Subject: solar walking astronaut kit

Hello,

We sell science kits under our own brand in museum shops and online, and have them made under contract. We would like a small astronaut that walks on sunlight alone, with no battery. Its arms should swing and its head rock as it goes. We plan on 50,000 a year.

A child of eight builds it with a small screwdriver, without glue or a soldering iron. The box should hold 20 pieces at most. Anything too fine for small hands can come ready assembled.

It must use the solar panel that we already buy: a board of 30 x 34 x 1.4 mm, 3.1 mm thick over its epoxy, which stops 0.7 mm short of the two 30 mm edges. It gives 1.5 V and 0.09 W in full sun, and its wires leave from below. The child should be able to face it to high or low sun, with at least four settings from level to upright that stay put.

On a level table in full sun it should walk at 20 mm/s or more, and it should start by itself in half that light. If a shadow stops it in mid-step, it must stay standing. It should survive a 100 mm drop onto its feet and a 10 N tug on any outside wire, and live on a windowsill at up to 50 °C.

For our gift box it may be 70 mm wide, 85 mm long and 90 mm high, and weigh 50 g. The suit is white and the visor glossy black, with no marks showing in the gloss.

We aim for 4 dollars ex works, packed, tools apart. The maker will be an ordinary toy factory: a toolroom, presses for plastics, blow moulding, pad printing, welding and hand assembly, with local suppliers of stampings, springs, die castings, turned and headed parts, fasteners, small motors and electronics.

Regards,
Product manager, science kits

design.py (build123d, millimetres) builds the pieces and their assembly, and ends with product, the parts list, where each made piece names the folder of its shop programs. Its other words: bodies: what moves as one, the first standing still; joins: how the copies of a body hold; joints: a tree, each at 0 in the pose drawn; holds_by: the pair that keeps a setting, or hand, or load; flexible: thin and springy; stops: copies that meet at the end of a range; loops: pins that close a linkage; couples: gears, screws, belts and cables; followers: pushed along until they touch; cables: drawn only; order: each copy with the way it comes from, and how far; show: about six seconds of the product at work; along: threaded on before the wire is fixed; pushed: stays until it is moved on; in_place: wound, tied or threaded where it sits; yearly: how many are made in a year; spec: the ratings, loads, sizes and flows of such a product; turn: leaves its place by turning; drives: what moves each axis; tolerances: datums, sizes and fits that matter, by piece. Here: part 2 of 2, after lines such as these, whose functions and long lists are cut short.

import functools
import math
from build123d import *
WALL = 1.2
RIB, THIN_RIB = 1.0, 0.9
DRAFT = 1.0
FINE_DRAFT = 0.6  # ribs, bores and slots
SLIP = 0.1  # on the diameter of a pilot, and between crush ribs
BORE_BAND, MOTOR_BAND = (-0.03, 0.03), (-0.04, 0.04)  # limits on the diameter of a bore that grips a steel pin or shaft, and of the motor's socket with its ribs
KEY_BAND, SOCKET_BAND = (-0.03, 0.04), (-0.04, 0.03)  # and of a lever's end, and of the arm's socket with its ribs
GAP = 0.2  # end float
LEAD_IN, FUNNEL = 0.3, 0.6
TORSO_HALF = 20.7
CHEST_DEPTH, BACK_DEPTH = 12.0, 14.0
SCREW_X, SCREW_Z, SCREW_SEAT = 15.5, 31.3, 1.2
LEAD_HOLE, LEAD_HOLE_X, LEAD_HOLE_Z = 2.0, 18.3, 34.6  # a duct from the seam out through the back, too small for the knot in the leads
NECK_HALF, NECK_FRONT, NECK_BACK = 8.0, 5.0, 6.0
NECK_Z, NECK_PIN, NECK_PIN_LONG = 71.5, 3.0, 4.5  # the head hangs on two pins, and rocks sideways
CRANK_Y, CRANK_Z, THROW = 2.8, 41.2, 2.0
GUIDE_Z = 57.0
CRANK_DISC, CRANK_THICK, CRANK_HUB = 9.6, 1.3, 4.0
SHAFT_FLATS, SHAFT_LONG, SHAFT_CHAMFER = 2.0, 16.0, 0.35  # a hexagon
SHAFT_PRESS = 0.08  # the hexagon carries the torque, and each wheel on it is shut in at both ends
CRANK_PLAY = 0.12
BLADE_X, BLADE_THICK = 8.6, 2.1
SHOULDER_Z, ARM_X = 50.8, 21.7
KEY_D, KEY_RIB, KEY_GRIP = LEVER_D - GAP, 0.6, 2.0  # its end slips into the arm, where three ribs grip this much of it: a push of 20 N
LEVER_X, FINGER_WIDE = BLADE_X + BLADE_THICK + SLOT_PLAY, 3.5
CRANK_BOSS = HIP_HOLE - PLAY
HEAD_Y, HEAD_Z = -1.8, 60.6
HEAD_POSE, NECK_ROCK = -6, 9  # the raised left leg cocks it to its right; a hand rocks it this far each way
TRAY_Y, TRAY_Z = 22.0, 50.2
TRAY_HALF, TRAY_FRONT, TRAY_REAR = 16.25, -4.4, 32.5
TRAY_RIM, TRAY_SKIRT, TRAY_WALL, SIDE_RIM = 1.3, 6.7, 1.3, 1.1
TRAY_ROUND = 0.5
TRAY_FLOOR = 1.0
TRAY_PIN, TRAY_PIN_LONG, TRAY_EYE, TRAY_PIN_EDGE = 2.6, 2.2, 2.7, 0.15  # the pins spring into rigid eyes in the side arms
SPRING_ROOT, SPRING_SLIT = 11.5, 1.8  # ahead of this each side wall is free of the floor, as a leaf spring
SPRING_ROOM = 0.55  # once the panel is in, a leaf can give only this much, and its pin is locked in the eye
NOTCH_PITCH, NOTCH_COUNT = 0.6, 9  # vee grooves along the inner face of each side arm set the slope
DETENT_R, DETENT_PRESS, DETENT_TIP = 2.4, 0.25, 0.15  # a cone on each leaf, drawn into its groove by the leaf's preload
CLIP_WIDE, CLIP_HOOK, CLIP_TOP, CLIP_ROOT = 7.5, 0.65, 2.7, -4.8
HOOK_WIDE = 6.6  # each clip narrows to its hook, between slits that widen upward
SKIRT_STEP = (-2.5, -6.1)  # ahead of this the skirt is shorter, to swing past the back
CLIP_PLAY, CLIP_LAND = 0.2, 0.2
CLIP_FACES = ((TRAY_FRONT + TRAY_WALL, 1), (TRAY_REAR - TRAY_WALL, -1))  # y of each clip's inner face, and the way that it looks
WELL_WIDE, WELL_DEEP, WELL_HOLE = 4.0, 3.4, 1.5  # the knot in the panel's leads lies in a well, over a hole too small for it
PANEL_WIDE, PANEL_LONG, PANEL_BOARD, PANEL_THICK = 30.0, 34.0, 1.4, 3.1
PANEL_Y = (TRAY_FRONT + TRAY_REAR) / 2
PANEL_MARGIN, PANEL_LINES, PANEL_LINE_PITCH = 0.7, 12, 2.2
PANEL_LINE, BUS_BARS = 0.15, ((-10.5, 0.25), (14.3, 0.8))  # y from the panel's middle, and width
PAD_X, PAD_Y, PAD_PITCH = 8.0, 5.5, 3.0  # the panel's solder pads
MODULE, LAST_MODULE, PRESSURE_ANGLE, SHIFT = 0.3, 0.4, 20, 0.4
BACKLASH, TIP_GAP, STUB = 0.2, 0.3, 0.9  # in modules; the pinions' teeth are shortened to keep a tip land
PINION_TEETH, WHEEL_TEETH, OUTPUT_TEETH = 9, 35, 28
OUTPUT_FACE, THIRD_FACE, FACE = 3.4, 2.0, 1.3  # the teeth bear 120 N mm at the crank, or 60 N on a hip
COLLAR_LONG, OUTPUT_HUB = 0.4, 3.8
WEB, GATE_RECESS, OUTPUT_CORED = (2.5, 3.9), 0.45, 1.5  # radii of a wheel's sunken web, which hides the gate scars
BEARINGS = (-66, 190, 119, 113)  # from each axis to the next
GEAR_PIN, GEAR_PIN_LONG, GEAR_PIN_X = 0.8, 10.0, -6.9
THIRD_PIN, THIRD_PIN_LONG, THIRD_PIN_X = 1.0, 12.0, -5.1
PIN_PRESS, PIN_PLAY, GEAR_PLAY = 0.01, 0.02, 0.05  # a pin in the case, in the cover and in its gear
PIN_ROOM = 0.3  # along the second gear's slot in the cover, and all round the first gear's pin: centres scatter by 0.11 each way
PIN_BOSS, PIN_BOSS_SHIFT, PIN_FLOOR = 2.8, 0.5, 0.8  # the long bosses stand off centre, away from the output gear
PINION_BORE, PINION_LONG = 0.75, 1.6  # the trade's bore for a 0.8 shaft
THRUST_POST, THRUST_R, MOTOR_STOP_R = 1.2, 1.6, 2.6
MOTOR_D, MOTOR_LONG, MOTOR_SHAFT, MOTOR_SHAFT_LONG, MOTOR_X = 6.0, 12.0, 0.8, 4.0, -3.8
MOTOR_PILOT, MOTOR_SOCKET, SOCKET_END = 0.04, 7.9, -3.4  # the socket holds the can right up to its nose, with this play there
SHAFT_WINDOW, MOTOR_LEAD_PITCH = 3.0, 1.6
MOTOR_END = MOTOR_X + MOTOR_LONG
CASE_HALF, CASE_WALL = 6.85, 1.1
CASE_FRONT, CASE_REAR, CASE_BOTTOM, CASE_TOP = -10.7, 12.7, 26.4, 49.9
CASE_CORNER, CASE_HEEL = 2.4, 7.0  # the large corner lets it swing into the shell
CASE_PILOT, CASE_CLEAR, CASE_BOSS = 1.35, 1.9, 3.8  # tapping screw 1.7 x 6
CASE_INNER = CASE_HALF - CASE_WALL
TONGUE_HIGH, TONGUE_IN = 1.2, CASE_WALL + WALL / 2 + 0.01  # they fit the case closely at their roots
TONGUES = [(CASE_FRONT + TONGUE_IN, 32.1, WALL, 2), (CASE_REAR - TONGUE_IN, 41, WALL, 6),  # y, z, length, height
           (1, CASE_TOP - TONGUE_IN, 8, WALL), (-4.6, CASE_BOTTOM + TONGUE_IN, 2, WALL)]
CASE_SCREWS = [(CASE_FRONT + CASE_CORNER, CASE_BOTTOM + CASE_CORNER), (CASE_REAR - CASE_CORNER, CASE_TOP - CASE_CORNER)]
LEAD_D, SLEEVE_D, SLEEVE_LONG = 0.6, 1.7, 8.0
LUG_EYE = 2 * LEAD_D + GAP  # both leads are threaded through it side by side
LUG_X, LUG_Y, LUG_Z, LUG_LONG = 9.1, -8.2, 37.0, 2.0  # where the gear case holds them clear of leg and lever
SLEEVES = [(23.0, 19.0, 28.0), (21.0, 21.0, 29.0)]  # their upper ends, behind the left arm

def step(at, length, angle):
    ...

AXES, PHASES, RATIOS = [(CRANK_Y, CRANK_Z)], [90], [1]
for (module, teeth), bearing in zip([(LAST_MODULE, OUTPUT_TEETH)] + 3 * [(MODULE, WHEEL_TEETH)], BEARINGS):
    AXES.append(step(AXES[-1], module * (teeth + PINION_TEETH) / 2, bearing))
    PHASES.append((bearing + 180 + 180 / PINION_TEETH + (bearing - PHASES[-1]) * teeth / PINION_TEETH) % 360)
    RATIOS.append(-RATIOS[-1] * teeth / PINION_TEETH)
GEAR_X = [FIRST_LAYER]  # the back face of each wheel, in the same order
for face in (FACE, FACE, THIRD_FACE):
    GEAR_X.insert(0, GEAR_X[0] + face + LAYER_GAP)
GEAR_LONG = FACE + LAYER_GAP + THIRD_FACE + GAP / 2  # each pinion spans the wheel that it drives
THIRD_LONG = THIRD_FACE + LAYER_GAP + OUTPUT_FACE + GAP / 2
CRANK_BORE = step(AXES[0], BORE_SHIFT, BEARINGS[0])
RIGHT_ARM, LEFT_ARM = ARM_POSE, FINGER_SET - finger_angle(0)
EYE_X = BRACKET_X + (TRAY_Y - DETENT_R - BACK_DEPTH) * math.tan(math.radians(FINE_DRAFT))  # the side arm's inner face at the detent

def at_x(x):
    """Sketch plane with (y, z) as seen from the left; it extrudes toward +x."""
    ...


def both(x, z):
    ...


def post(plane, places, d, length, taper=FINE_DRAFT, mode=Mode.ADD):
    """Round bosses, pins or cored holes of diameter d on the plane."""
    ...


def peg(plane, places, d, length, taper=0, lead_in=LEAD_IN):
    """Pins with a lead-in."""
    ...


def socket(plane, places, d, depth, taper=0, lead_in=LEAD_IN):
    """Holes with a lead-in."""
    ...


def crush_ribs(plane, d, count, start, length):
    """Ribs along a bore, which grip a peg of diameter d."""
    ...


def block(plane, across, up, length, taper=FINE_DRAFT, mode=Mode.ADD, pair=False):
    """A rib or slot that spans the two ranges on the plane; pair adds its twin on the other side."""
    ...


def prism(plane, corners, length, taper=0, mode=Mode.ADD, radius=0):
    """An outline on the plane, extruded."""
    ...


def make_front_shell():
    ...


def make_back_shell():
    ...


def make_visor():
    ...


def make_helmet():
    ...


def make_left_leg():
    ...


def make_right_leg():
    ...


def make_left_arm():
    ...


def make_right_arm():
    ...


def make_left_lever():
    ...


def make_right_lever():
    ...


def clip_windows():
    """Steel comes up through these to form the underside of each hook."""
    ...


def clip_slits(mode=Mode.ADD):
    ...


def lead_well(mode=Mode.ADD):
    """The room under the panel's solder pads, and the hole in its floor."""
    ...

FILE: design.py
def make_tray():
    with BuildPart() as tray:
        with BuildSketch(mode=Mode.PRIVATE) as outline:
            with Locations((0, PANEL_Y)):
                RectangleRounded(2 * TRAY_HALF, TRAY_REAR - TRAY_FRONT, 1)
        extrude(outline.sketch, TRAY_RIM, taper=DRAFT)
        fillet(tray.faces().sort_by(Axis.Z)[-1].edges(), TRAY_ROUND)
        extrude(outline.sketch, -TRAY_SKIRT, taper=FINE_DRAFT)
        along = (TRAY_FRONT + TRAY_WALL, TRAY_REAR - TRAY_WALL)
        block(Plane.XY, (SIDE_RIM - TRAY_HALF, TRAY_HALF - SIDE_RIM), along, TRAY_RIM, 0, Mode.SUBTRACT)
        block(Plane.XY.offset(-TRAY_FLOOR), (TRAY_WALL - TRAY_HALF, TRAY_HALF - TRAY_WALL), along, -TRAY_SKIRT, -FINE_DRAFT, Mode.SUBTRACT)
        block(Plane.XY.offset(SKIRT_STEP[1]), (-TORSO_HALF, TORSO_HALF), (2 * TRAY_FRONT, SKIRT_STEP[0]), -WALL, -DRAFT, Mode.SUBTRACT)
        clip_windows()
        clip_slits(Mode.SUBTRACT)
        for end, way in CLIP_FACES:  # hooks over the panel's board
            under = PANEL_BOARD + CLIP_PLAY
            hook = [(0, under), (CLIP_HOOK, under), (CLIP_HOOK, under + CLIP_LAND), (-0.1, CLIP_TOP), (0.1 - TRAY_WALL, CLIP_TOP), (0.05 - TRAY_WALL, 0), (0, 0)]
            prism(at_x(-HOOK_WIDE / 2), [(end + way * y, z) for y, z in hook], HOOK_WIDE)
        with BuildSketch(Plane.XY.offset(-TRAY_FLOOR)):
            with Locations((PAD_X, PAD_Y)):
                SlotCenterToCenter(PAD_PITCH, WELL_WIDE + 2 * RIB, rotation=90)
        extrude(amount=TRAY_FLOOR - WELL_DEEP - RIB, taper=DRAFT)
        lead_well(Mode.SUBTRACT)
        for side in (-1, 1):  # the leaf springs, each with its pin and its detent cone
            inner, front = TRAY_HALF - TRAY_WALL, TRAY_FRONT - SPRING_SLIT
            with BuildSketch(Plane.XY.offset(TRAY_RIM)):
                with Locations((side * (inner - SPRING_SLIT / 2), (front + SPRING_ROOT) / 2)):
                    SlotOverall(SPRING_ROOT - front, SPRING_SLIT, rotation=90)
            extrude(amount=-TRAY_RIM - TRAY_SKIRT, taper=-FINE_DRAFT, mode=Mode.SUBTRACT)
            relief = [(inner - GAP, TRAY_FRONT), (PANEL_WIDE / 2 + SPRING_ROOM, TRAY_FRONT), (PANEL_WIDE / 2 + SPRING_ROOM, -DETENT_R),
                      (TRAY_HALF - SIDE_RIM, SPRING_ROOT / 2), (inner - GAP, SPRING_ROOT / 2)]
            prism(Plane.XY, [(side * x, y) for x, y in relief], TRAY_RIM, mode=Mode.SUBTRACT)
            peg(at_x(side * (TRAY_HALF - TRAY_ROUND)), [(0, 0)], TRAY_PIN, side * (TRAY_PIN_LONG + TRAY_ROUND), lead_in=TRAY_PIN_EDGE)
            high = EYE_X + NOTCH_PITCH / 2 + DETENT_PRESS - DETENT_TIP / 2 - TRAY_HALF + SLIP
            post(at_x(side * (TRAY_HALF - SLIP)), [(-DETENT_R, 0)], DETENT_TIP + 2 * high, side * high, 45)
    return tray.part


def make_solar_panel():
    """Cells on a laminate under a dome of epoxy, with two solder pads below."""
    with BuildPart() as panel:
        Box(PANEL_WIDE, PANEL_LONG, PANEL_BOARD, align=(Align.CENTER, Align.CENTER, Align.MIN))
        with BuildSketch(Plane.XY.offset(PANEL_BOARD)):
            RectangleRounded(PANEL_WIDE - 0.4, PANEL_LONG - 2 * PANEL_MARGIN, 1.6)
        extrude(amount=PANEL_THICK - PANEL_BOARD)
        fillet(panel.faces().sort_by(Axis.Z)[-1].edges(), 1.4)
        with BuildSketch(Plane.XY.offset(PANEL_THICK)):  # collector fingers between two bus bars
            (first, _), (last, _) = BUS_BARS
            with Locations((0, (first + last) / 2)):
                with GridLocations(PANEL_LINE_PITCH, 0, PANEL_LINES, 1):
                    Rectangle(PANEL_LINE, last - first)
            for y, wide in BUS_BARS:
                with Locations((0, y)):
                    Rectangle(PANEL_LINES * PANEL_LINE_PITCH, wide)
        extrude(amount=0.08)
        post(Plane.XY, [(PAD_X, PAD_Y + side * PAD_PITCH / 2 - PANEL_Y) for side in (-1, 1)], 2, -0.6, 20)
    return panel.part


# ---------------------------------------------------------------- gearbox
def toothed(teeth, module):
    """A spur outline with a tooth on +x; each flank is an arc through three points of the involute, and each root is fully round."""
    shift, addendum, mate, thinner = (SHIFT, STUB, 1, 0) if teeth == PINION_TEETH else (-SHIFT, 1, STUB, BACKLASH)
    pitch, pressure = module * teeth / 2, math.radians(PRESSURE_ANGLE)
    base, root, tip = pitch * math.cos(pressure), pitch + module * (shift - mate - TIP_GAP), pitch + module * (shift + addendum)
    thick = module * (math.pi / 2 + 2 * shift * math.tan(pressure) - thinner)

    def half_angle(radius):
        roll = math.acos(min(base / radius, 1))
        return math.degrees(thick / (2 * pitch) + math.tan(pressure) - pressure - math.tan(roll) + roll)

    flank = (base, base + 0.4 * (tip - base), tip)
    with BuildSketch() as wheel:
        with BuildLine():
            for k in range(teeth):
                turn, after = 360 * k / teeth, 360 * (k + 1) / teeth
                for side in (-1, 1):
                    ThreePointArc(*[step((0, 0), r, turn + side * half_angle(r)) for r in flank])
                Line(step((0, 0), tip, turn - half_angle(tip)), step((0, 0), tip, turn + half_angle(tip)))
                ThreePointArc(step((0, 0), base, turn + half_angle(base)), step((0, 0), root, (turn + after) / 2), step((0, 0), base, after - half_angle(base)))
        make_face()
    return wheel.sketch


def hex_bore(z, depth):
    with BuildSketch(Plane.XY.offset(z)) as bore:
        RegularPolygon((SHAFT_FLATS - SHAFT_PRESS) / 2, 6, major_radius=False)
    extrude(bore.sketch, depth, mode=Mode.SUBTRACT)
    post(Plane.XY.offset(z), [(0, 0)], SHAFT_FLATS + 0.4, math.copysign(LEAD_IN, depth), 45, Mode.SUBTRACT)


def sunken_web(z, depth):
    with BuildSketch(Plane.XY.offset(z)) as web:
        Circle(WEB[1])
        Circle(WEB[0], mode=Mode.SUBTRACT)
    extrude(web.sketch, depth, taper=5, mode=Mode.SUBTRACT)


def make_pinion():
    with BuildPart() as pinion:
        extrude(toothed(PINION_TEETH, MODULE), PINION_LONG)
        socket(Plane.XY.offset(PINION_LONG), [(0, 0)], PINION_BORE, -PINION_LONG)
    return pinion.part


def stepped_gear(face, pinion_module, long, pin):
    """A wheel, a collar and a pinion in one, free on its pin."""
    with BuildPart() as gear:
        extrude(toothed(WHEEL_TEETH, MODULE), face)
        post(Plane.XY.offset(face), [(0, 0)], pinion_module * (PINION_TEETH + 4), COLLAR_LONG, DRAFT)
        extrude(toothed(PINION_TEETH, pinion_module), long)
        sunken_web(0, GATE_RECESS)
        socket(Plane.XY.offset(long), [(0, 0)], pin + GEAR_PLAY, -long)
    return gear.part


def make_compound_gear():
    return stepped_gear(FACE, MODULE, GEAR_LONG, GEAR_PIN)


def make_third_gear():
    return stepped_gear(THIRD_FACE, LAST_MODULE, THIRD_LONG, THIRD_PIN)


def make_output_gear():
    """It goes onto the shaft hub first, until that butts on the left crank wheel."""
    long = CASE_INNER - GEAR_X[0]
    with BuildPart() as gear:
        extrude(toothed(OUTPUT_TEETH, LAST_MODULE), OUTPUT_FACE)
        post(Plane.XY.offset(OUTPUT_FACE), [(0, 0)], OUTPUT_HUB, long - OUTPUT_FACE)
        sunken_web(0, GATE_RECESS)
        sunken_web(OUTPUT_FACE, -OUTPUT_CORED)
        hex_bore(long, -long)
    return gear.part


def shaft_profile():
    """(r, z) of the round that holds the shaft's corners, with a chamfer at each end."""
    corner, end = SHAFT_FLATS / math.sqrt(3), SHAFT_LONG / 2
    half = [(corner, end - SHAFT_CHAMFER), (corner - SHAFT_CHAMFER, end), (0, end)]
    return [(r, -z) for r, z in reversed(half)] + half


def make_crank_shaft():
    with BuildPart() as shaft:
        with BuildSketch(Plane.XZ):
            Polygon(*shaft_profile(), align=None)
        revolve(axis=Axis.Z)
        with BuildSketch():
            RegularPolygon(SHAFT_FLATS / 2, 6, major_radius=False)
        extrude(amount=SHAFT_LONG / 2, both=True, mode=Mode.INTERSECT)
    return shaft.part


def make_crank_wheel():
    """z = 0 is the face toward the gear case; the hub is the shaft's journal, and the shaft bottoms in it."""
    hub, boss = CASE_WALL + GAP, LEVER_X + FINGER_WIDE - CASE_HALF - GAP - CRANK_THICK
    with BuildPart() as crank:
        post(Plane.XY, [(0, 0)], CRANK_DISC, CRANK_THICK, DRAFT)
        peg(Plane.XY, [(0, 0)], CRANK_HUB, -hub)
        post(Plane.XY.offset(CRANK_THICK), [(THROW, 0)], CRANK_BOSS, boss, 0)
        chamfer(crank.faces().sort_by(Axis.Z)[-1].edges(), LEAD_IN)
        post(Plane.XY.offset(CRANK_THICK + boss), [(THROW, 0)], CRANK_BOSS - 2 * RIB, 0.7 - boss, DRAFT, Mode.SUBTRACT)
        hex_bore(-hub, SHAFT_LONG / 2 - CASE_INNER)
    return crank.part


def case_outline(x, inset=0.0):
    with BuildSketch(at_x(x)) as outline:
        with Locations(((CASE_FRONT + CASE_REAR) / 2, (CASE_BOTTOM + CASE_TOP) / 2)):
            Rectangle(CASE_REAR - CASE_FRONT - 2 * inset, CASE_TOP - CASE_BOTTOM - 2 * inset)
        heel, *others = outline.vertices().sort_by_distance((CASE_REAR, CASE_BOTTOM, 0))
        fillet(others, CASE_CORNER - inset)
        fillet(outline.vertices().sort_by_distance(heel)[0], CASE_HEEL - inset)
    return outline.sketch


def case_skin():
    with BuildPart() as skin:
        extrude(case_outline(-CASE_INNER), CASE_INNER + CASE_HALF, taper=FINE_DRAFT)
    return skin.part


def lug_window(mode=Mode.ADD):
    """The steel that comes through the wall from inside to form the eye of the lug."""
    block(at_x(CASE_INNER), (LUG_Y - LUG_EYE / 2, LUG_Y + LUG_EYE / 2), (LUG_Z - LUG_LONG / 2 - GAP, LUG_Z + LUG_LONG / 2 + GAP), LUG_X + LUG_EYE / 2 - CASE_INNER, mode=mode)


def make_gear_case():
    with BuildPart() as case:
        add(case_skin())
        extrude(case_outline(-CASE_INNER, CASE_WALL), 2 * CASE_INNER, taper=FINE_DRAFT, mode=Mode.SUBTRACT)
        post(at_x(-CASE_INNER), CASE_SCREWS, CASE_BOSS, 2 * CASE_INNER, -FINE_DRAFT)
        socket(at_x(-CASE_INNER), CASE_SCREWS, CASE_PILOT, 2 * CASE_INNER - 2, FINE_DRAFT)
        # a boss for each gear's pin, which is pressed in to the floor of its hole
        for (y, z), x in zip(AXES[2:4], GEAR_X[2:]):
            end, away = x + GEAR_LONG + GAP / 2, math.degrees(math.atan2(z - CRANK_Z, y - CRANK_Y))
            post(at_x(end), [step((y, z), PIN_BOSS_SHIFT, away)], PIN_BOSS, CASE_INNER - end, -FINE_DRAFT)
            socket(at_x(end), [(y, z)], GEAR_PIN - PIN_PRESS, GEAR_PIN_X + GEAR_PIN_LONG - end)
        end, floor = GEAR_X[1] + THIRD_LONG + GAP / 2, THIRD_PIN_X + THIRD_PIN_LONG
        post(at_x(end), [AXES[1]], PIN_BOSS, CASE_INNER - end, -FINE_DRAFT)
        post(at_x(CASE_HALF), [AXES[1]], PIN_BOSS + GAP, floor + PIN_FLOOR - CASE_HALF, 15)
        socket(at_x(end), [AXES[1]], THIRD_PIN - PIN_PRESS, floor - end)
        # the motor's socket, joined to the corner: it narrows to a pilot at the nose, and ribs grip the can from end to end
        y, z = AXES[4]
        block(at_x(SOCKET_END), (CASE_FRONT + CASE_WALL - GAP, y + 2), (z - 2, CASE_TOP - CASE_WALL + GAP), CASE_INNER - SOCKET_END, 0)
        post(at_x(SOCKET_END), [AXES[4]], MOTOR_SOCKET, CASE_INNER - SOCKET_END + GAP, -FINE_DRAFT)
        post(at_x(SOCKET_END), [AXES[4]], MOTOR_D + MOTOR_PILOT, CASE_HALF - SOCKET_END, -FINE_DRAFT, Mode.SUBTRACT)
        crush_ribs(at_x(SOCKET_END) * Pos(*AXES[4]), MOTOR_D, 6, 30, CASE_HALF - SOCKET_END)
        post(at_x(CASE_HALF), [AXES[4]], MOTOR_D + FUNNEL, -FUNNEL, 30, Mode.SUBTRACT)
        socket(at_x(CASE_HALF), [CRANK_BORE], CRANK_HUB + CRANK_PLAY, -CASE_WALL)
        # the lug for the leads, with a closed eye
        block(at_x(CASE_HALF), (LUG_Y - LUG_EYE / 2 - RIB, LUG_Y + LUG_EYE / 2 + RIB), (LUG_Z - LUG_LONG / 2, LUG_Z + LUG_LONG / 2), LUG_X + LUG_EYE / 2 + THIN_RIB - CASE_HALF)
        lug_window(Mode.SUBTRACT)
    return case.part

def make_gear_cover():
    inner, mouth = at_x(-CASE_INNER), GEAR_X[2] - COLLAR_LONG
    with BuildPart() as cover:
        extrude(case_outline(-CASE_INNER), -CASE_WALL, taper=DRAFT)
        for k in (1, 2):  # thrust posts, on the side away from the next wheel
            post(inner, [step(AXES[k], -THRUST_R, BEARINGS[k])], THRUST_POST, GEAR_X[k] - GAP / 2 + CASE_INNER)
        post(inner, [step(AXES[4], MOTOR_STOP_R, BEARINGS[3] + turn) for turn in (-90, 90)], THRUST_POST, MOTOR_X + CASE_INNER)  # the motor's stops
        for y, z, along, up in TONGUES:  # they locate it in the case
            block(inner, (y - along / 2, y + along / 2), (z - up / 2, z + up / 2), TONGUE_HIGH, 15)
        # Funnelled blind seats for the pins' free ends. Only the third gear's is a close hole. The second gear's is a slot that points at it,
        # whose flanks take the teeth's force. The first gear's pin, 5 diameters deep in the case and lightly loaded, has room all round.
        face, deep = at_x(GEAR_X[3] - GAP / 2), GEAR_PIN_X - GEAR_X[3] - GAP / 2
        post(at_x(-CASE_HALF), AXES[2:4], PIN_BOSS, GEAR_PIN_X - GAP - PIN_FLOOR + CASE_HALF, 15)
        post(inner, AXES[2:4], PIN_BOSS, GEAR_X[3] - GAP / 2 + CASE_INNER)
        socket(face, [AXES[3]], GEAR_PIN + PIN_ROOM, deep)
        for wider, long, taper in ((0, deep, 0), (FUNNEL, -FUNNEL, 30)):
            with BuildSketch(face):
                with Locations(AXES[2]):
                    SlotOverall(GEAR_PIN + PIN_ROOM + wider, GEAR_PIN + PIN_PLAY + wider, rotation=BEARINGS[1])
            extrude(amount=long, taper=taper, mode=Mode.SUBTRACT)
        post(inner, [AXES[1]], PIN_BOSS, mouth + CASE_INNER)
        socket(at_x(mouth), [AXES[1]], THIRD_PIN + PIN_PLAY, THIRD_PIN_X - GAP - mouth, lead_in=FUNNEL)
        post(at_x(-CASE_HALF), CASE_SCREWS, CASE_CLEAR, CASE_WALL, 0, Mode.SUBTRACT)
        post(at_x(-CASE_HALF), [AXES[4]], SHAFT_WINDOW, CASE_WALL, 0, Mode.SUBTRACT)  # the motor's shaft runs out through it
        socket(at_x(-CASE_HALF), [CRANK_BORE], CRANK_HUB + CRANK_PLAY, CASE_WALL)
    return cover.part


# ---------------------------------------------------------------- bought parts
def make_motor():
    """Coreless motor; z = 0 is its front face, and the shaft points to -z."""
    with BuildPart() as motor:
        post(Plane.XY, [(0, 0)], MOTOR_D, MOTOR_LONG, 0)
        chamfer(motor.edges().filter_by(GeomType.CIRCLE), 0.15)
        post(Plane.XY, [(0, 0)], MOTOR_SHAFT + 0.05, MOTOR_LONG - 2, 0, Mode.SUBTRACT)
        post(Plane.XY.offset(MOTOR_LONG), [(side * MOTOR_LEAD_PITCH / 2, 0) for side in (-1, 1)], 1, GAP / 2, 0)
    return motor.part


def make_motor_rotor():
    with BuildPart() as rotor:
        post(Plane.XY.offset(MOTOR_LONG - 2.05), [(0, 0)], MOTOR_SHAFT, 2.05 - MOTOR_LONG - MOTOR_SHAFT_LONG, 0)
        chamfer(rotor.edges().sort_by(Axis.Z)[0], 0.1)
    return rotor.part


def dowel(d, long):
    with BuildPart() as pin:
        post(Plane.XY, [(0, 0)], d, long, 0)
        chamfer(pin.edges().filter_by(GeomType.CIRCLE), 0.1)
    return pin.part


def make_gear_pin():
    return dowel(GEAR_PIN, GEAR_PIN_LONG)


def make_third_gear_pin():
    return dowel(THIRD_PIN, THIRD_PIN_LONG)


def tapping_screw(d, long):
    with BuildPart() as screw:
        with BuildSketch(Plane.XZ):
            Polygon((0, -long), (0.1 * d, -long), (d / 2, 0.8 * d - long), (d / 2, 0), (0.95 * d, 0), (0.95 * d, 0.48 * d), (0.64 * d, 0.83 * d), (0, 0.83 * d), align=None)
        revolve(axis=Axis.Z)
        with BuildSketch(Plane.XY.offset(0.83 * d)):
            Rectangle(d, d / 4)
            Rectangle(d / 4, d)
        extrude(amount=-0.4 * d, mode=Mode.SUBTRACT)
    return screw.part


def make_shell_screw():
    return tapping_screw(2.2, 6)


def make_case_screw():
    return tapping_screw(1.7, 6)


def make_sleeve():
    with BuildPart() as sleeve:
        post(Plane.XY, [(0, 0)], SLEEVE_D, SLEEVE_LONG, 0)
        post(Plane.XY, [(0, 0)], LEAD_D + 0.1, SLEEVE_LONG, 0, Mode.SUBTRACT)
    return sleeve.part


def on_axis(k, x):
    """Places a piece with its z along axis k of the gear train, its teeth in mesh."""
    return Pos(x, *AXES[k]) * Plane.YZ.location * Rot(0, 0, PHASES[k])


if __name__ == "__main__":
    gear, crank, pin, sleeve = make_compound_gear(), make_crank_wheel(), make_gear_pin(), make_sleeve()
    shell_screw, case_screw = make_shell_screw(), make_case_screw()
    head = Pos(0, HEAD_Y, NECK_Z) * Rot(0, HEAD_POSE, 0) * Pos(0, 0, HEAD_Z - NECK_Z)
    assembly = Compound(children=[
        Location() * make_back_shell(),  # Back shell-1
        Location() * make_front_shell(),  # Front shell-1
        *[Pos(x, SCREW_SEAT, z) * Rot(-90, 0, 0) * shell_screw for x, z in both(SCREW_X, SCREW_Z)],  # Shell screw
        head * make_helmet(),  # Helmet-1
        head * make_visor(),  # Visor-1
        Pos(0, CRANK_Y, 2 * THROW) * make_left_leg(),  # Left leg-1
        Pos(0, CRANK_Y, 0) * make_right_leg(),  # Right leg-1
        Pos(ARM_X, 0, SHOULDER_Z) * Rot(-LEFT_ARM, 0, 0) * make_left_arm(),  # Left arm-1
        Pos(-ARM_X, 0, SHOULDER_Z) * Rot(-RIGHT_ARM, 0, 0) * make_right_arm(),  # Right arm-1
        Pos(LEVER_X, 0, SHOULDER_Z) * Rot(-LEFT_ARM, 0, 0) * make_left_lever(),  # Left lever-1
        Pos(-LEVER_X, 0, SHOULDER_Z) * Rot(-RIGHT_ARM, 0, 0) * make_right_lever(),  # Right lever-1
        Pos(0, TRAY_Y, TRAY_Z) * make_tray(),  # Tray-1
        Pos(0, TRAY_Y + PANEL_Y, TRAY_Z) * make_solar_panel(),  # Solar panel-1
        Location() * make_gear_case(),  # Gear case-1
        Location() * make_gear_cover(),  # Gear cover-1
        *[Pos(-CASE_HALF, y, z) * Rot(0, -90, 0) * case_screw for y, z in CASE_SCREWS],  # Case screw
        Pos(MOTOR_X, *AXES[4]) * Plane.YZ.location * make_motor(),  # Motor-1
        on_axis(4, MOTOR_X) * make_motor_rotor(),  # Motor rotor-1
        on_axis(4, MOTOR_X - GAP - PINION_LONG) * make_pinion(),  # Pinion-1
        *[on_axis(k, GEAR_X[k]) * gear for k in (3, 2)],  # Compound gear
        *[on_axis(k, GEAR_PIN_X) * pin for k in (3, 2)],  # Gear pin
        on_axis(1, GEAR_X[1]) * make_third_gear(),  # Third gear-1
        on_axis(1, THIRD_PIN_X) * make_third_gear_pin(),  # Third gear pin-1
        on_axis(0, GEAR_X[0]) * make_output_gear(),  # Output gear-1
        on_axis(0, 0) * make_crank_shaft(),  # Crank shaft-1
        on_axis(0, CASE_HALF + GAP) * crank,  # Crank wheel-1
        on_axis(0, -CASE_HALF - GAP) * Rot(0, 180, 0) * crank,  # Crank wheel-2
        *[Pos(x, y, z - SLEEVE_LONG) * sleeve for x, y, z in SLEEVES],  # Sleeve
    ])


def moulded(folder, finish="#f1f0e8 plastic", material="ABS"):
    return {"folder": folder, "material": material, "finish": finish}


def held(band, *places):
    """Round faces of a press fit, whose diameters are held to this band."""
    return [{"at": list(at), "size": list(band)} for at in places]


def lead(finish, side, sleeve):
    """From the motor down through the lug, under the left lever and out through the duct, round a slack loop, and up through its sleeve and the well to the panel."""
    (y, z), (sx, sy, sz), apart = AXES[4], sleeve, side * LEAD_D / 2
    well, under_skirt = TRAY_Y + PAD_Y + apart, TRAY_Z - TRAY_SKIRT - LEAD_D / 2 - SLIP
    return {"d": LEAD_D, "finish": finish, "through": [
        ["torso", [MOTOR_END + GAP / 2, y + side * MOTOR_LEAD_PITCH / 2, z], [1, 0, 0]],
        ["torso", [MOTOR_END + 2, y + side * LEAD_D - 0.3, z - 2], [0, -0.4, -1]],
        ["torso", [LUG_X, LUG_Y + apart, LUG_Z + LUG_LONG / 2], [0, 0, -1]],
        ["torso", [LUG_X, LUG_Y + apart, LUG_Z - LUG_LONG / 2], [0, 0, -1]],
        ["torso", [LUG_X + 2, LUG_Y + apart, LEAD_HOLE_Z - LEAD_D], [1, 0, 0]],
        ["torso", [LEAD_HOLE_X - apart, LUG_Y + 5, LEAD_HOLE_Z], [0, 1, 0]],
        ["torso", [LEAD_HOLE_X - apart, BACK_DEPTH + 0.5, LEAD_HOLE_Z], [0, 1, 0]],
        ["torso", [sx + 1.5, sy - 2, sz + 1], [0.6, 0, -1]],
        ["torso", [sx + 4.5, sy - 1, sz - SLEEVE_LONG], [0, 0, -1]],
        ["torso", [sx + 2.2, sy - 0.5, sz - SLEEVE_LONG - 2.5], [-1, 0.2, 0]],
        ["torso", [sx, sy, sz - SLEEVE_LONG], [0, 0, 1]],
        ["torso", [sx, sy, sz], [0, 0, 1]],
        ["torso", [sx - 1, TRAY_Y - 0.5 + side * LEAD_D, LEAD_HOLE_Z + 3], [-0.2, 0.5, 1]],
        ["tray", [TRAY_HALF + 0.5, well, under_skirt], [-1, 0, 0]],
        ["tray", [PAD_X + 3, well, under_skirt], [-1, 0, 0]],
        ["tray", [PAD_X, well, TRAY_Z - WELL_DEEP - RIB], [0, 0, 1]],
        ["tray", [PAD_X, well, TRAY_Z - WELL_DEEP], [0, 0, 1]],
        ["tray", [PAD_X, TRAY_Y + PAD_Y + side * PAD_PITCH / 2, TRAY_Z - 0.6], [0, 0.3 * side, 1]],
    ]}


X = [1, 0, 0]
MOTOR = "coreless DC motor 6 x 12, shaft 0.8 x 4, 1.5 V 0.04 W 15000 rpm, with leads"
GEARS = ["crank", "third gear", "second gear", "first gear", "rotor"]
WHEELS = ["Output gear-1", "Third gear-1", "Compound gear-2", "Compound gear-1", "Pinion-1"]
PINS = ["Gear pin-1", "Gear pin-2", "Third gear pin-1"]
PIN_SEATS = [(CASE_INNER, *AXES[1]), *[(GEAR_PIN_X + GEAR_PIN_LONG - GEAR_PIN, *axis) for axis in AXES[2:4]]]
HANDS = [("Left", 1), ("Right", -1)]
NECK_RANGE = [side * NECK_ROCK - HEAD_POSE for side in (-1, 1)]  # the forks rock it 6 degrees each way, a hand until the helmet's rim meets a shoulder
TRAY_RANGE = [-93, 99]  # the tray folds down onto the back, or up against the helmet
ARM_LEADS = (68.5, 1.0)  # the crank swings each arm between 1 and 31 degrees forward; a hand lifts it until its lever meets the chest
LEFT_RANGE, RIGHT_RANGE = [[round(pose - forward, 1) for forward in ARM_LEADS] for pose in (LEFT_ARM, RIGHT_ARM)]
SWING_IN = 35  # the gearbox and legs swing into the back shell about the guide bosses

product = {
    "name": "Solar walking astronaut",
    "yearly": 50000,
    "pieces": {
        "Back shell": moulded("back_shell"),
        "Front shell": moulded("front_shell"),
        "Helmet": moulded("helmet"),
        "Visor": moulded("visor", "#0a0b16 plastic"),
        "Left leg": moulded("left_leg"),
        "Right leg": moulded("right_leg"),
        "Left arm": moulded("left_arm"),
        "Right arm": moulded("right_arm"),
        "Left lever": moulded("left_lever", material="acetal (POM)"),
        "Right lever": moulded("right_lever", material="acetal (POM)"),
        "Tray": moulded("tray"),
        "Gear case": moulded("gear_case"),
        "Gear cover": moulded("gear_cover"),
        "Pinion": moulded("pinion", "white plastic", "acetal (POM)"),
        "Compound gear": moulded("compound_gear", "white plastic", "acetal (POM)"),
        "Third gear": moulded("third_gear", "white plastic", "acetal (POM)"),
        "Output gear": moulded("output_gear", "#f0c419 plastic", "acetal (POM)"),
        "Crank wheel": moulded("crank_wheel", "#f0c419 plastic", "acetal (POM)"),
        "Crank shaft": {"folder": "crank_shaft", "material": "stainless steel 304", "finish": "stainless steel"},
        "Gear pin": {"bought": "ISO2338 0.8x10"},
        "Third gear pin": {"bought": "ISO2338 1x12"},
        "Shell screw": {"bought": "TAPPING 2.2x6"},
        "Case screw": {"bought": "TAPPING 1.7x6"},
        "Motor": {"bought": MOTOR, "material": "steel", "finish": "nickel", "grams": 1.5},
        "Motor rotor": {"bought": MOTOR, "material": "steel", "finish": "steel", "grams": 0.05},
        "Solar panel": {"bought": "solar panel 30 x 34, epoxy coated, 1.5 V 0.09 W, with leads", "material": "epoxy", "finish": "#14162c plastic", "grams": 4.2},
        "Sleeve": {"bought": "heat-shrink sleeve 1.5 x 8", "material": "polyolefin", "finish": "white plastic", "grams": 0.02, "flexible": True},
    },
    "bodies": {
        # The sleeves count as torso, though they hang free on the leads
        "torso": ["Back shell-1", "Front shell-1", "Gear case-1", "Gear cover-1", "Motor-1"],
        "crank": ["Crank shaft-1", "Output gear-1", "Crank wheel-1", "Crank wheel-2"],
        "third gear": ["Third gear-1"],
        "second gear": ["Compound gear-2"],
        "first gear": ["Compound gear-1"],
        "rotor": ["Motor rotor-1", "Pinion-1"],
        "left leg": ["Left leg-1"],
        "right leg": ["Right leg-1"],
        "left arm": ["Left arm-1", "Left lever-1"],
        "right arm": ["Right arm-1", "Right lever-1"],
        "head": ["Helmet-1", "Visor-1"],
        "tray": ["Tray-1", "Solar panel-1"],
    },
    "joins": [
        ["Visor-1", "Helmet-1", "snap"],
        ["Left lever-1", "Left arm-1", "press"],
        ["Right lever-1", "Right arm-1", "press"],
        ["Solar panel-1", "Tray-1", "snap"],
        ["Tray-1", "Back shell-1", "snap"],
        *[[piece, "Gear case-1", "press"] for piece in ("Motor-1", *PINS)],
        ["Pinion-1", "Motor rotor-1", "press"],
        *[[wheel, "Crank shaft-1", "press"] for wheel in ("Output gear-1", "Crank wheel-1", "Crank wheel-2")],
    ],
    "tolerances": {
        "Pinion": {"features": held(BORE_BAND, (0, 0, PINION_LONG / 2))},
        "Gear case": {"features": held(BORE_BAND, *PIN_SEATS) + held(MOTOR_BAND, (0, *AXES[4]))},
        **{f"{hand} arm": {"features": held(SOCKET_BAND, (side * KEY_GRIP, 0, 0))} for hand, side in HANDS},
        **{f"{hand} lever": {"features": held(KEY_BAND, (side * (ARM_X - LEVER_X + KEY_GRIP), 0, -KEY_D / 2))} for hand, side in HANDS},
    },
    "joints": [
        *[{"name": name, "type": "hinge", "on": "torso", "moves": name, "at": [0, *axis], "axis": X} for name, axis in zip(GEARS, AXES)],
        {"name": "left hip", "type": "hinge", "on": "crank", "moves": "left leg", "at": [BLADE_X + BLADE_THICK / 2, CRANK_Y, CRANK_Z + THROW], "axis": X},
        {"name": "right hip", "type": "hinge", "on": "crank", "moves": "right leg", "at": [-BLADE_X - BLADE_THICK / 2, CRANK_Y, CRANK_Z - THROW], "axis": X},
        {"name": "left shoulder", "type": "hinge", "on": "torso", "moves": "left arm", "at": [TORSO_HALF - WALL, 0, SHOULDER_Z], "axis": X, "range": LEFT_RANGE},
        {"name": "right shoulder", "type": "hinge", "on": "torso", "moves": "right arm", "at": [WALL - TORSO_HALF, 0, SHOULDER_Z], "axis": X, "range": RIGHT_RANGE},
        {"name": "neck", "type": "hinge", "on": "torso", "moves": "head", "at": [0, NECK_BACK + 2, NECK_Z], "axis": [0, 1, 0], "range": NECK_RANGE},
        {"name": "tray tilt", "type": "hinge", "on": "torso", "moves": "tray", "at": [0, TRAY_Y, TRAY_Z], "axis": X, "range": TRAY_RANGE, "holds_by": ["Tray-1", "Back shell-1"]},
    ],
    "stops": [
        {"joint": "left shoulder", "at": LEFT_RANGE[0], "between": ["Left lever-1", "Front shell-1"]},
        {"joint": "right shoulder", "at": RIGHT_RANGE[0], "between": ["Right lever-1", "Front shell-1"]},
        *[{"joint": "neck", "at": at, "between": ["Helmet-1", "Back shell-1"]} for at in NECK_RANGE],
        {"joint": "tray tilt", "at": TRAY_RANGE[0], "between": ["Tray-1", "Back shell-1"]},
        {"joint": "tray tilt", "at": TRAY_RANGE[1], "between": ["Solar panel-1", "Helmet-1"]},
    ],
    "loops": [{"between": [leg, "torso"], "type": "slot", "at": [side * (BLADE_X + BLADE_THICK / 2), CRANK_Y, GUIDE_Z], "axis": X, "along": [0, 0, 1]}
              for leg, side in (("left leg", 1), ("right leg", -1))],
    "couples": [{"follows": GEARS[k + 1], "drive": GEARS[k], "ratio": RATIOS[k + 1] / RATIOS[k], "between": [WHEELS[k + 1], WHEELS[k]]} for k in range(4)],
    # Only its weight brings an arm back. Within 6 degrees of plumb friction can hold it, and the finger leaves the boss
    "followers": [
        {"joint": "left shoulder", "between": ["Left lever-1", "Crank wheel-1"], "toward": 1},
        {"joint": "right shoulder", "between": ["Right lever-1", "Crank wheel-2"], "toward": 1},
        # Each fork in turn lifts its side of the head, which then stays on its pivot's friction until the other fork rises
        {"joint": "neck", "between": ["Helmet-1", "Left leg-1", "Right leg-1"], "pushed": True},
    ],
    # 12 ohm and 0.9 mN m/A through 183 to 1 at 65 %: 2.2 mN m at 84 rpm and 6.4 stalled. Walking takes 1.1, at 93 rpm and 28 mm/s.
    "drives": [{"joint": "crank", "by": ["Motor-1", "Motor rotor-1"], "rated": 0.002, "peak": 0.006, "speed": 480}],
    # One rail: the panel gives 1.5 V at 60 mA in full sun, straight to the motor. That takes 15 mA walking, and stalled no more than the
    # panel's 65 mA, so there is no fuse. The red lead is plus and the blue one minus, both 32 AWG. There is no driver, board, switch or
    # store: shading the panel stops it.
    # Each cable is two leads, the motor's and the panel's, twisted together under a sleeve
    # The pairs are knotted ahead of the back shell's duct and in the tray's well, to take a pull; the knots are not drawn
    "cables": [lead("red plastic", -1, SLEEVES[0]), lead("blue plastic", 1, SLEEVES[1])],
    "order": [
        {"put": ["Back shell-1"]},
        {"group": "walker", "steps": [
            {"put": ["Gear case-1"]},
            {"put": PINS, "from": [-1, 0, 0], "travel": 14},
            {"group": "shaft", "steps": [{"put": ["Crank wheel-1"]}, {"put": ["Crank shaft-1"], "from": [-1, 0, 0], "travel": 4}]},
            {"put": ["@shaft"], "from": X, "travel": 17},
            *[{"put": [wheel], "from": [-1, 0, 0], "travel": 15} for wheel in WHEELS[:4]],
            {"put": ["Gear cover-1"], "from": [-1, 0, 0], "travel": 10},
            {"put": ["Case screw-1", "Case screw-2"], "from": [-1, 0, 0], "travel": 9},
            {"group": "motor", "steps": [{"put": ["Motor-1", "Motor rotor-1"]}, {"put": ["Pinion-1"], "from": [-1, 0, 0], "travel": 6}]},
            {"put": ["@motor"], "from": X, "travel": 18},
            {"put": ["Crank wheel-2"], "from": [-1, 0, 0], "travel": 6},
            {"put": ["Left leg-1"], "from": X, "travel": 20},
            {"put": ["Right leg-1"], "from": [-1, 0, 0], "travel": 20},
        ]},
        # One grip across both blades holds the legs against the crank wheels, and so the three as one
        {"put": ["@walker"], "turn": {"at": [0, CRANK_Y, GUIDE_Z], "axis": X, "angle": -SWING_IN},
         "from": [0, -math.sin(math.radians(SWING_IN)), -math.cos(math.radians(SWING_IN))], "travel": 45},
        {"group": "right arm", "steps": [{"put": ["Right arm-1"]}, {"put": ["Right lever-1"], "from": X, "travel": 9}]},
        {"put": ["@right arm"], "from": [0, -1, 0], "travel": 30},
        {"group": "left arm", "steps": [{"put": ["Left arm-1"]}, {"put": ["Left lever-1"], "from": [-1, 0, 0], "travel": 9}]},
        {"put": ["@left arm"], "from": [0, -1, 0], "travel": 30},
        {"put": ["Front shell-1"], "from": [0, -1, 0], "travel": 30},
        {"put": ["Shell screw-1", "Shell screw-2"], "from": [0, 1, 0], "travel": 32},
        {"put": ["Helmet-1"], "from": [0, 1, 0], "travel": 35},
        {"put": ["Visor-1"], "from": [0, -1, 0], "travel": 20},
        {"put": ["Tray-1"], "from": [0, 1, 0], "travel": 12},
        {"put": ["Solar panel-1"], "from": [0, 0, 1], "travel": 6},  # it locks the tray's pins
        {"put": ["Sleeve-1", "Sleeve-2"], "in_place": "threaded"},  # slid over the splices and shrunk
    ],
    "show": [
        {"move": {"tray tilt": 30}, "seconds": 0.8},
        {"move": {"crank": 2160}, "seconds": 4.5, "steady": True},
        {"move": {"tray tilt": 0}, "seconds": 0.8},
    ],
    "spec": {"size": [62, 73, 78], "grams": 34, "volts": 1.5, "watts": 0.09},
}
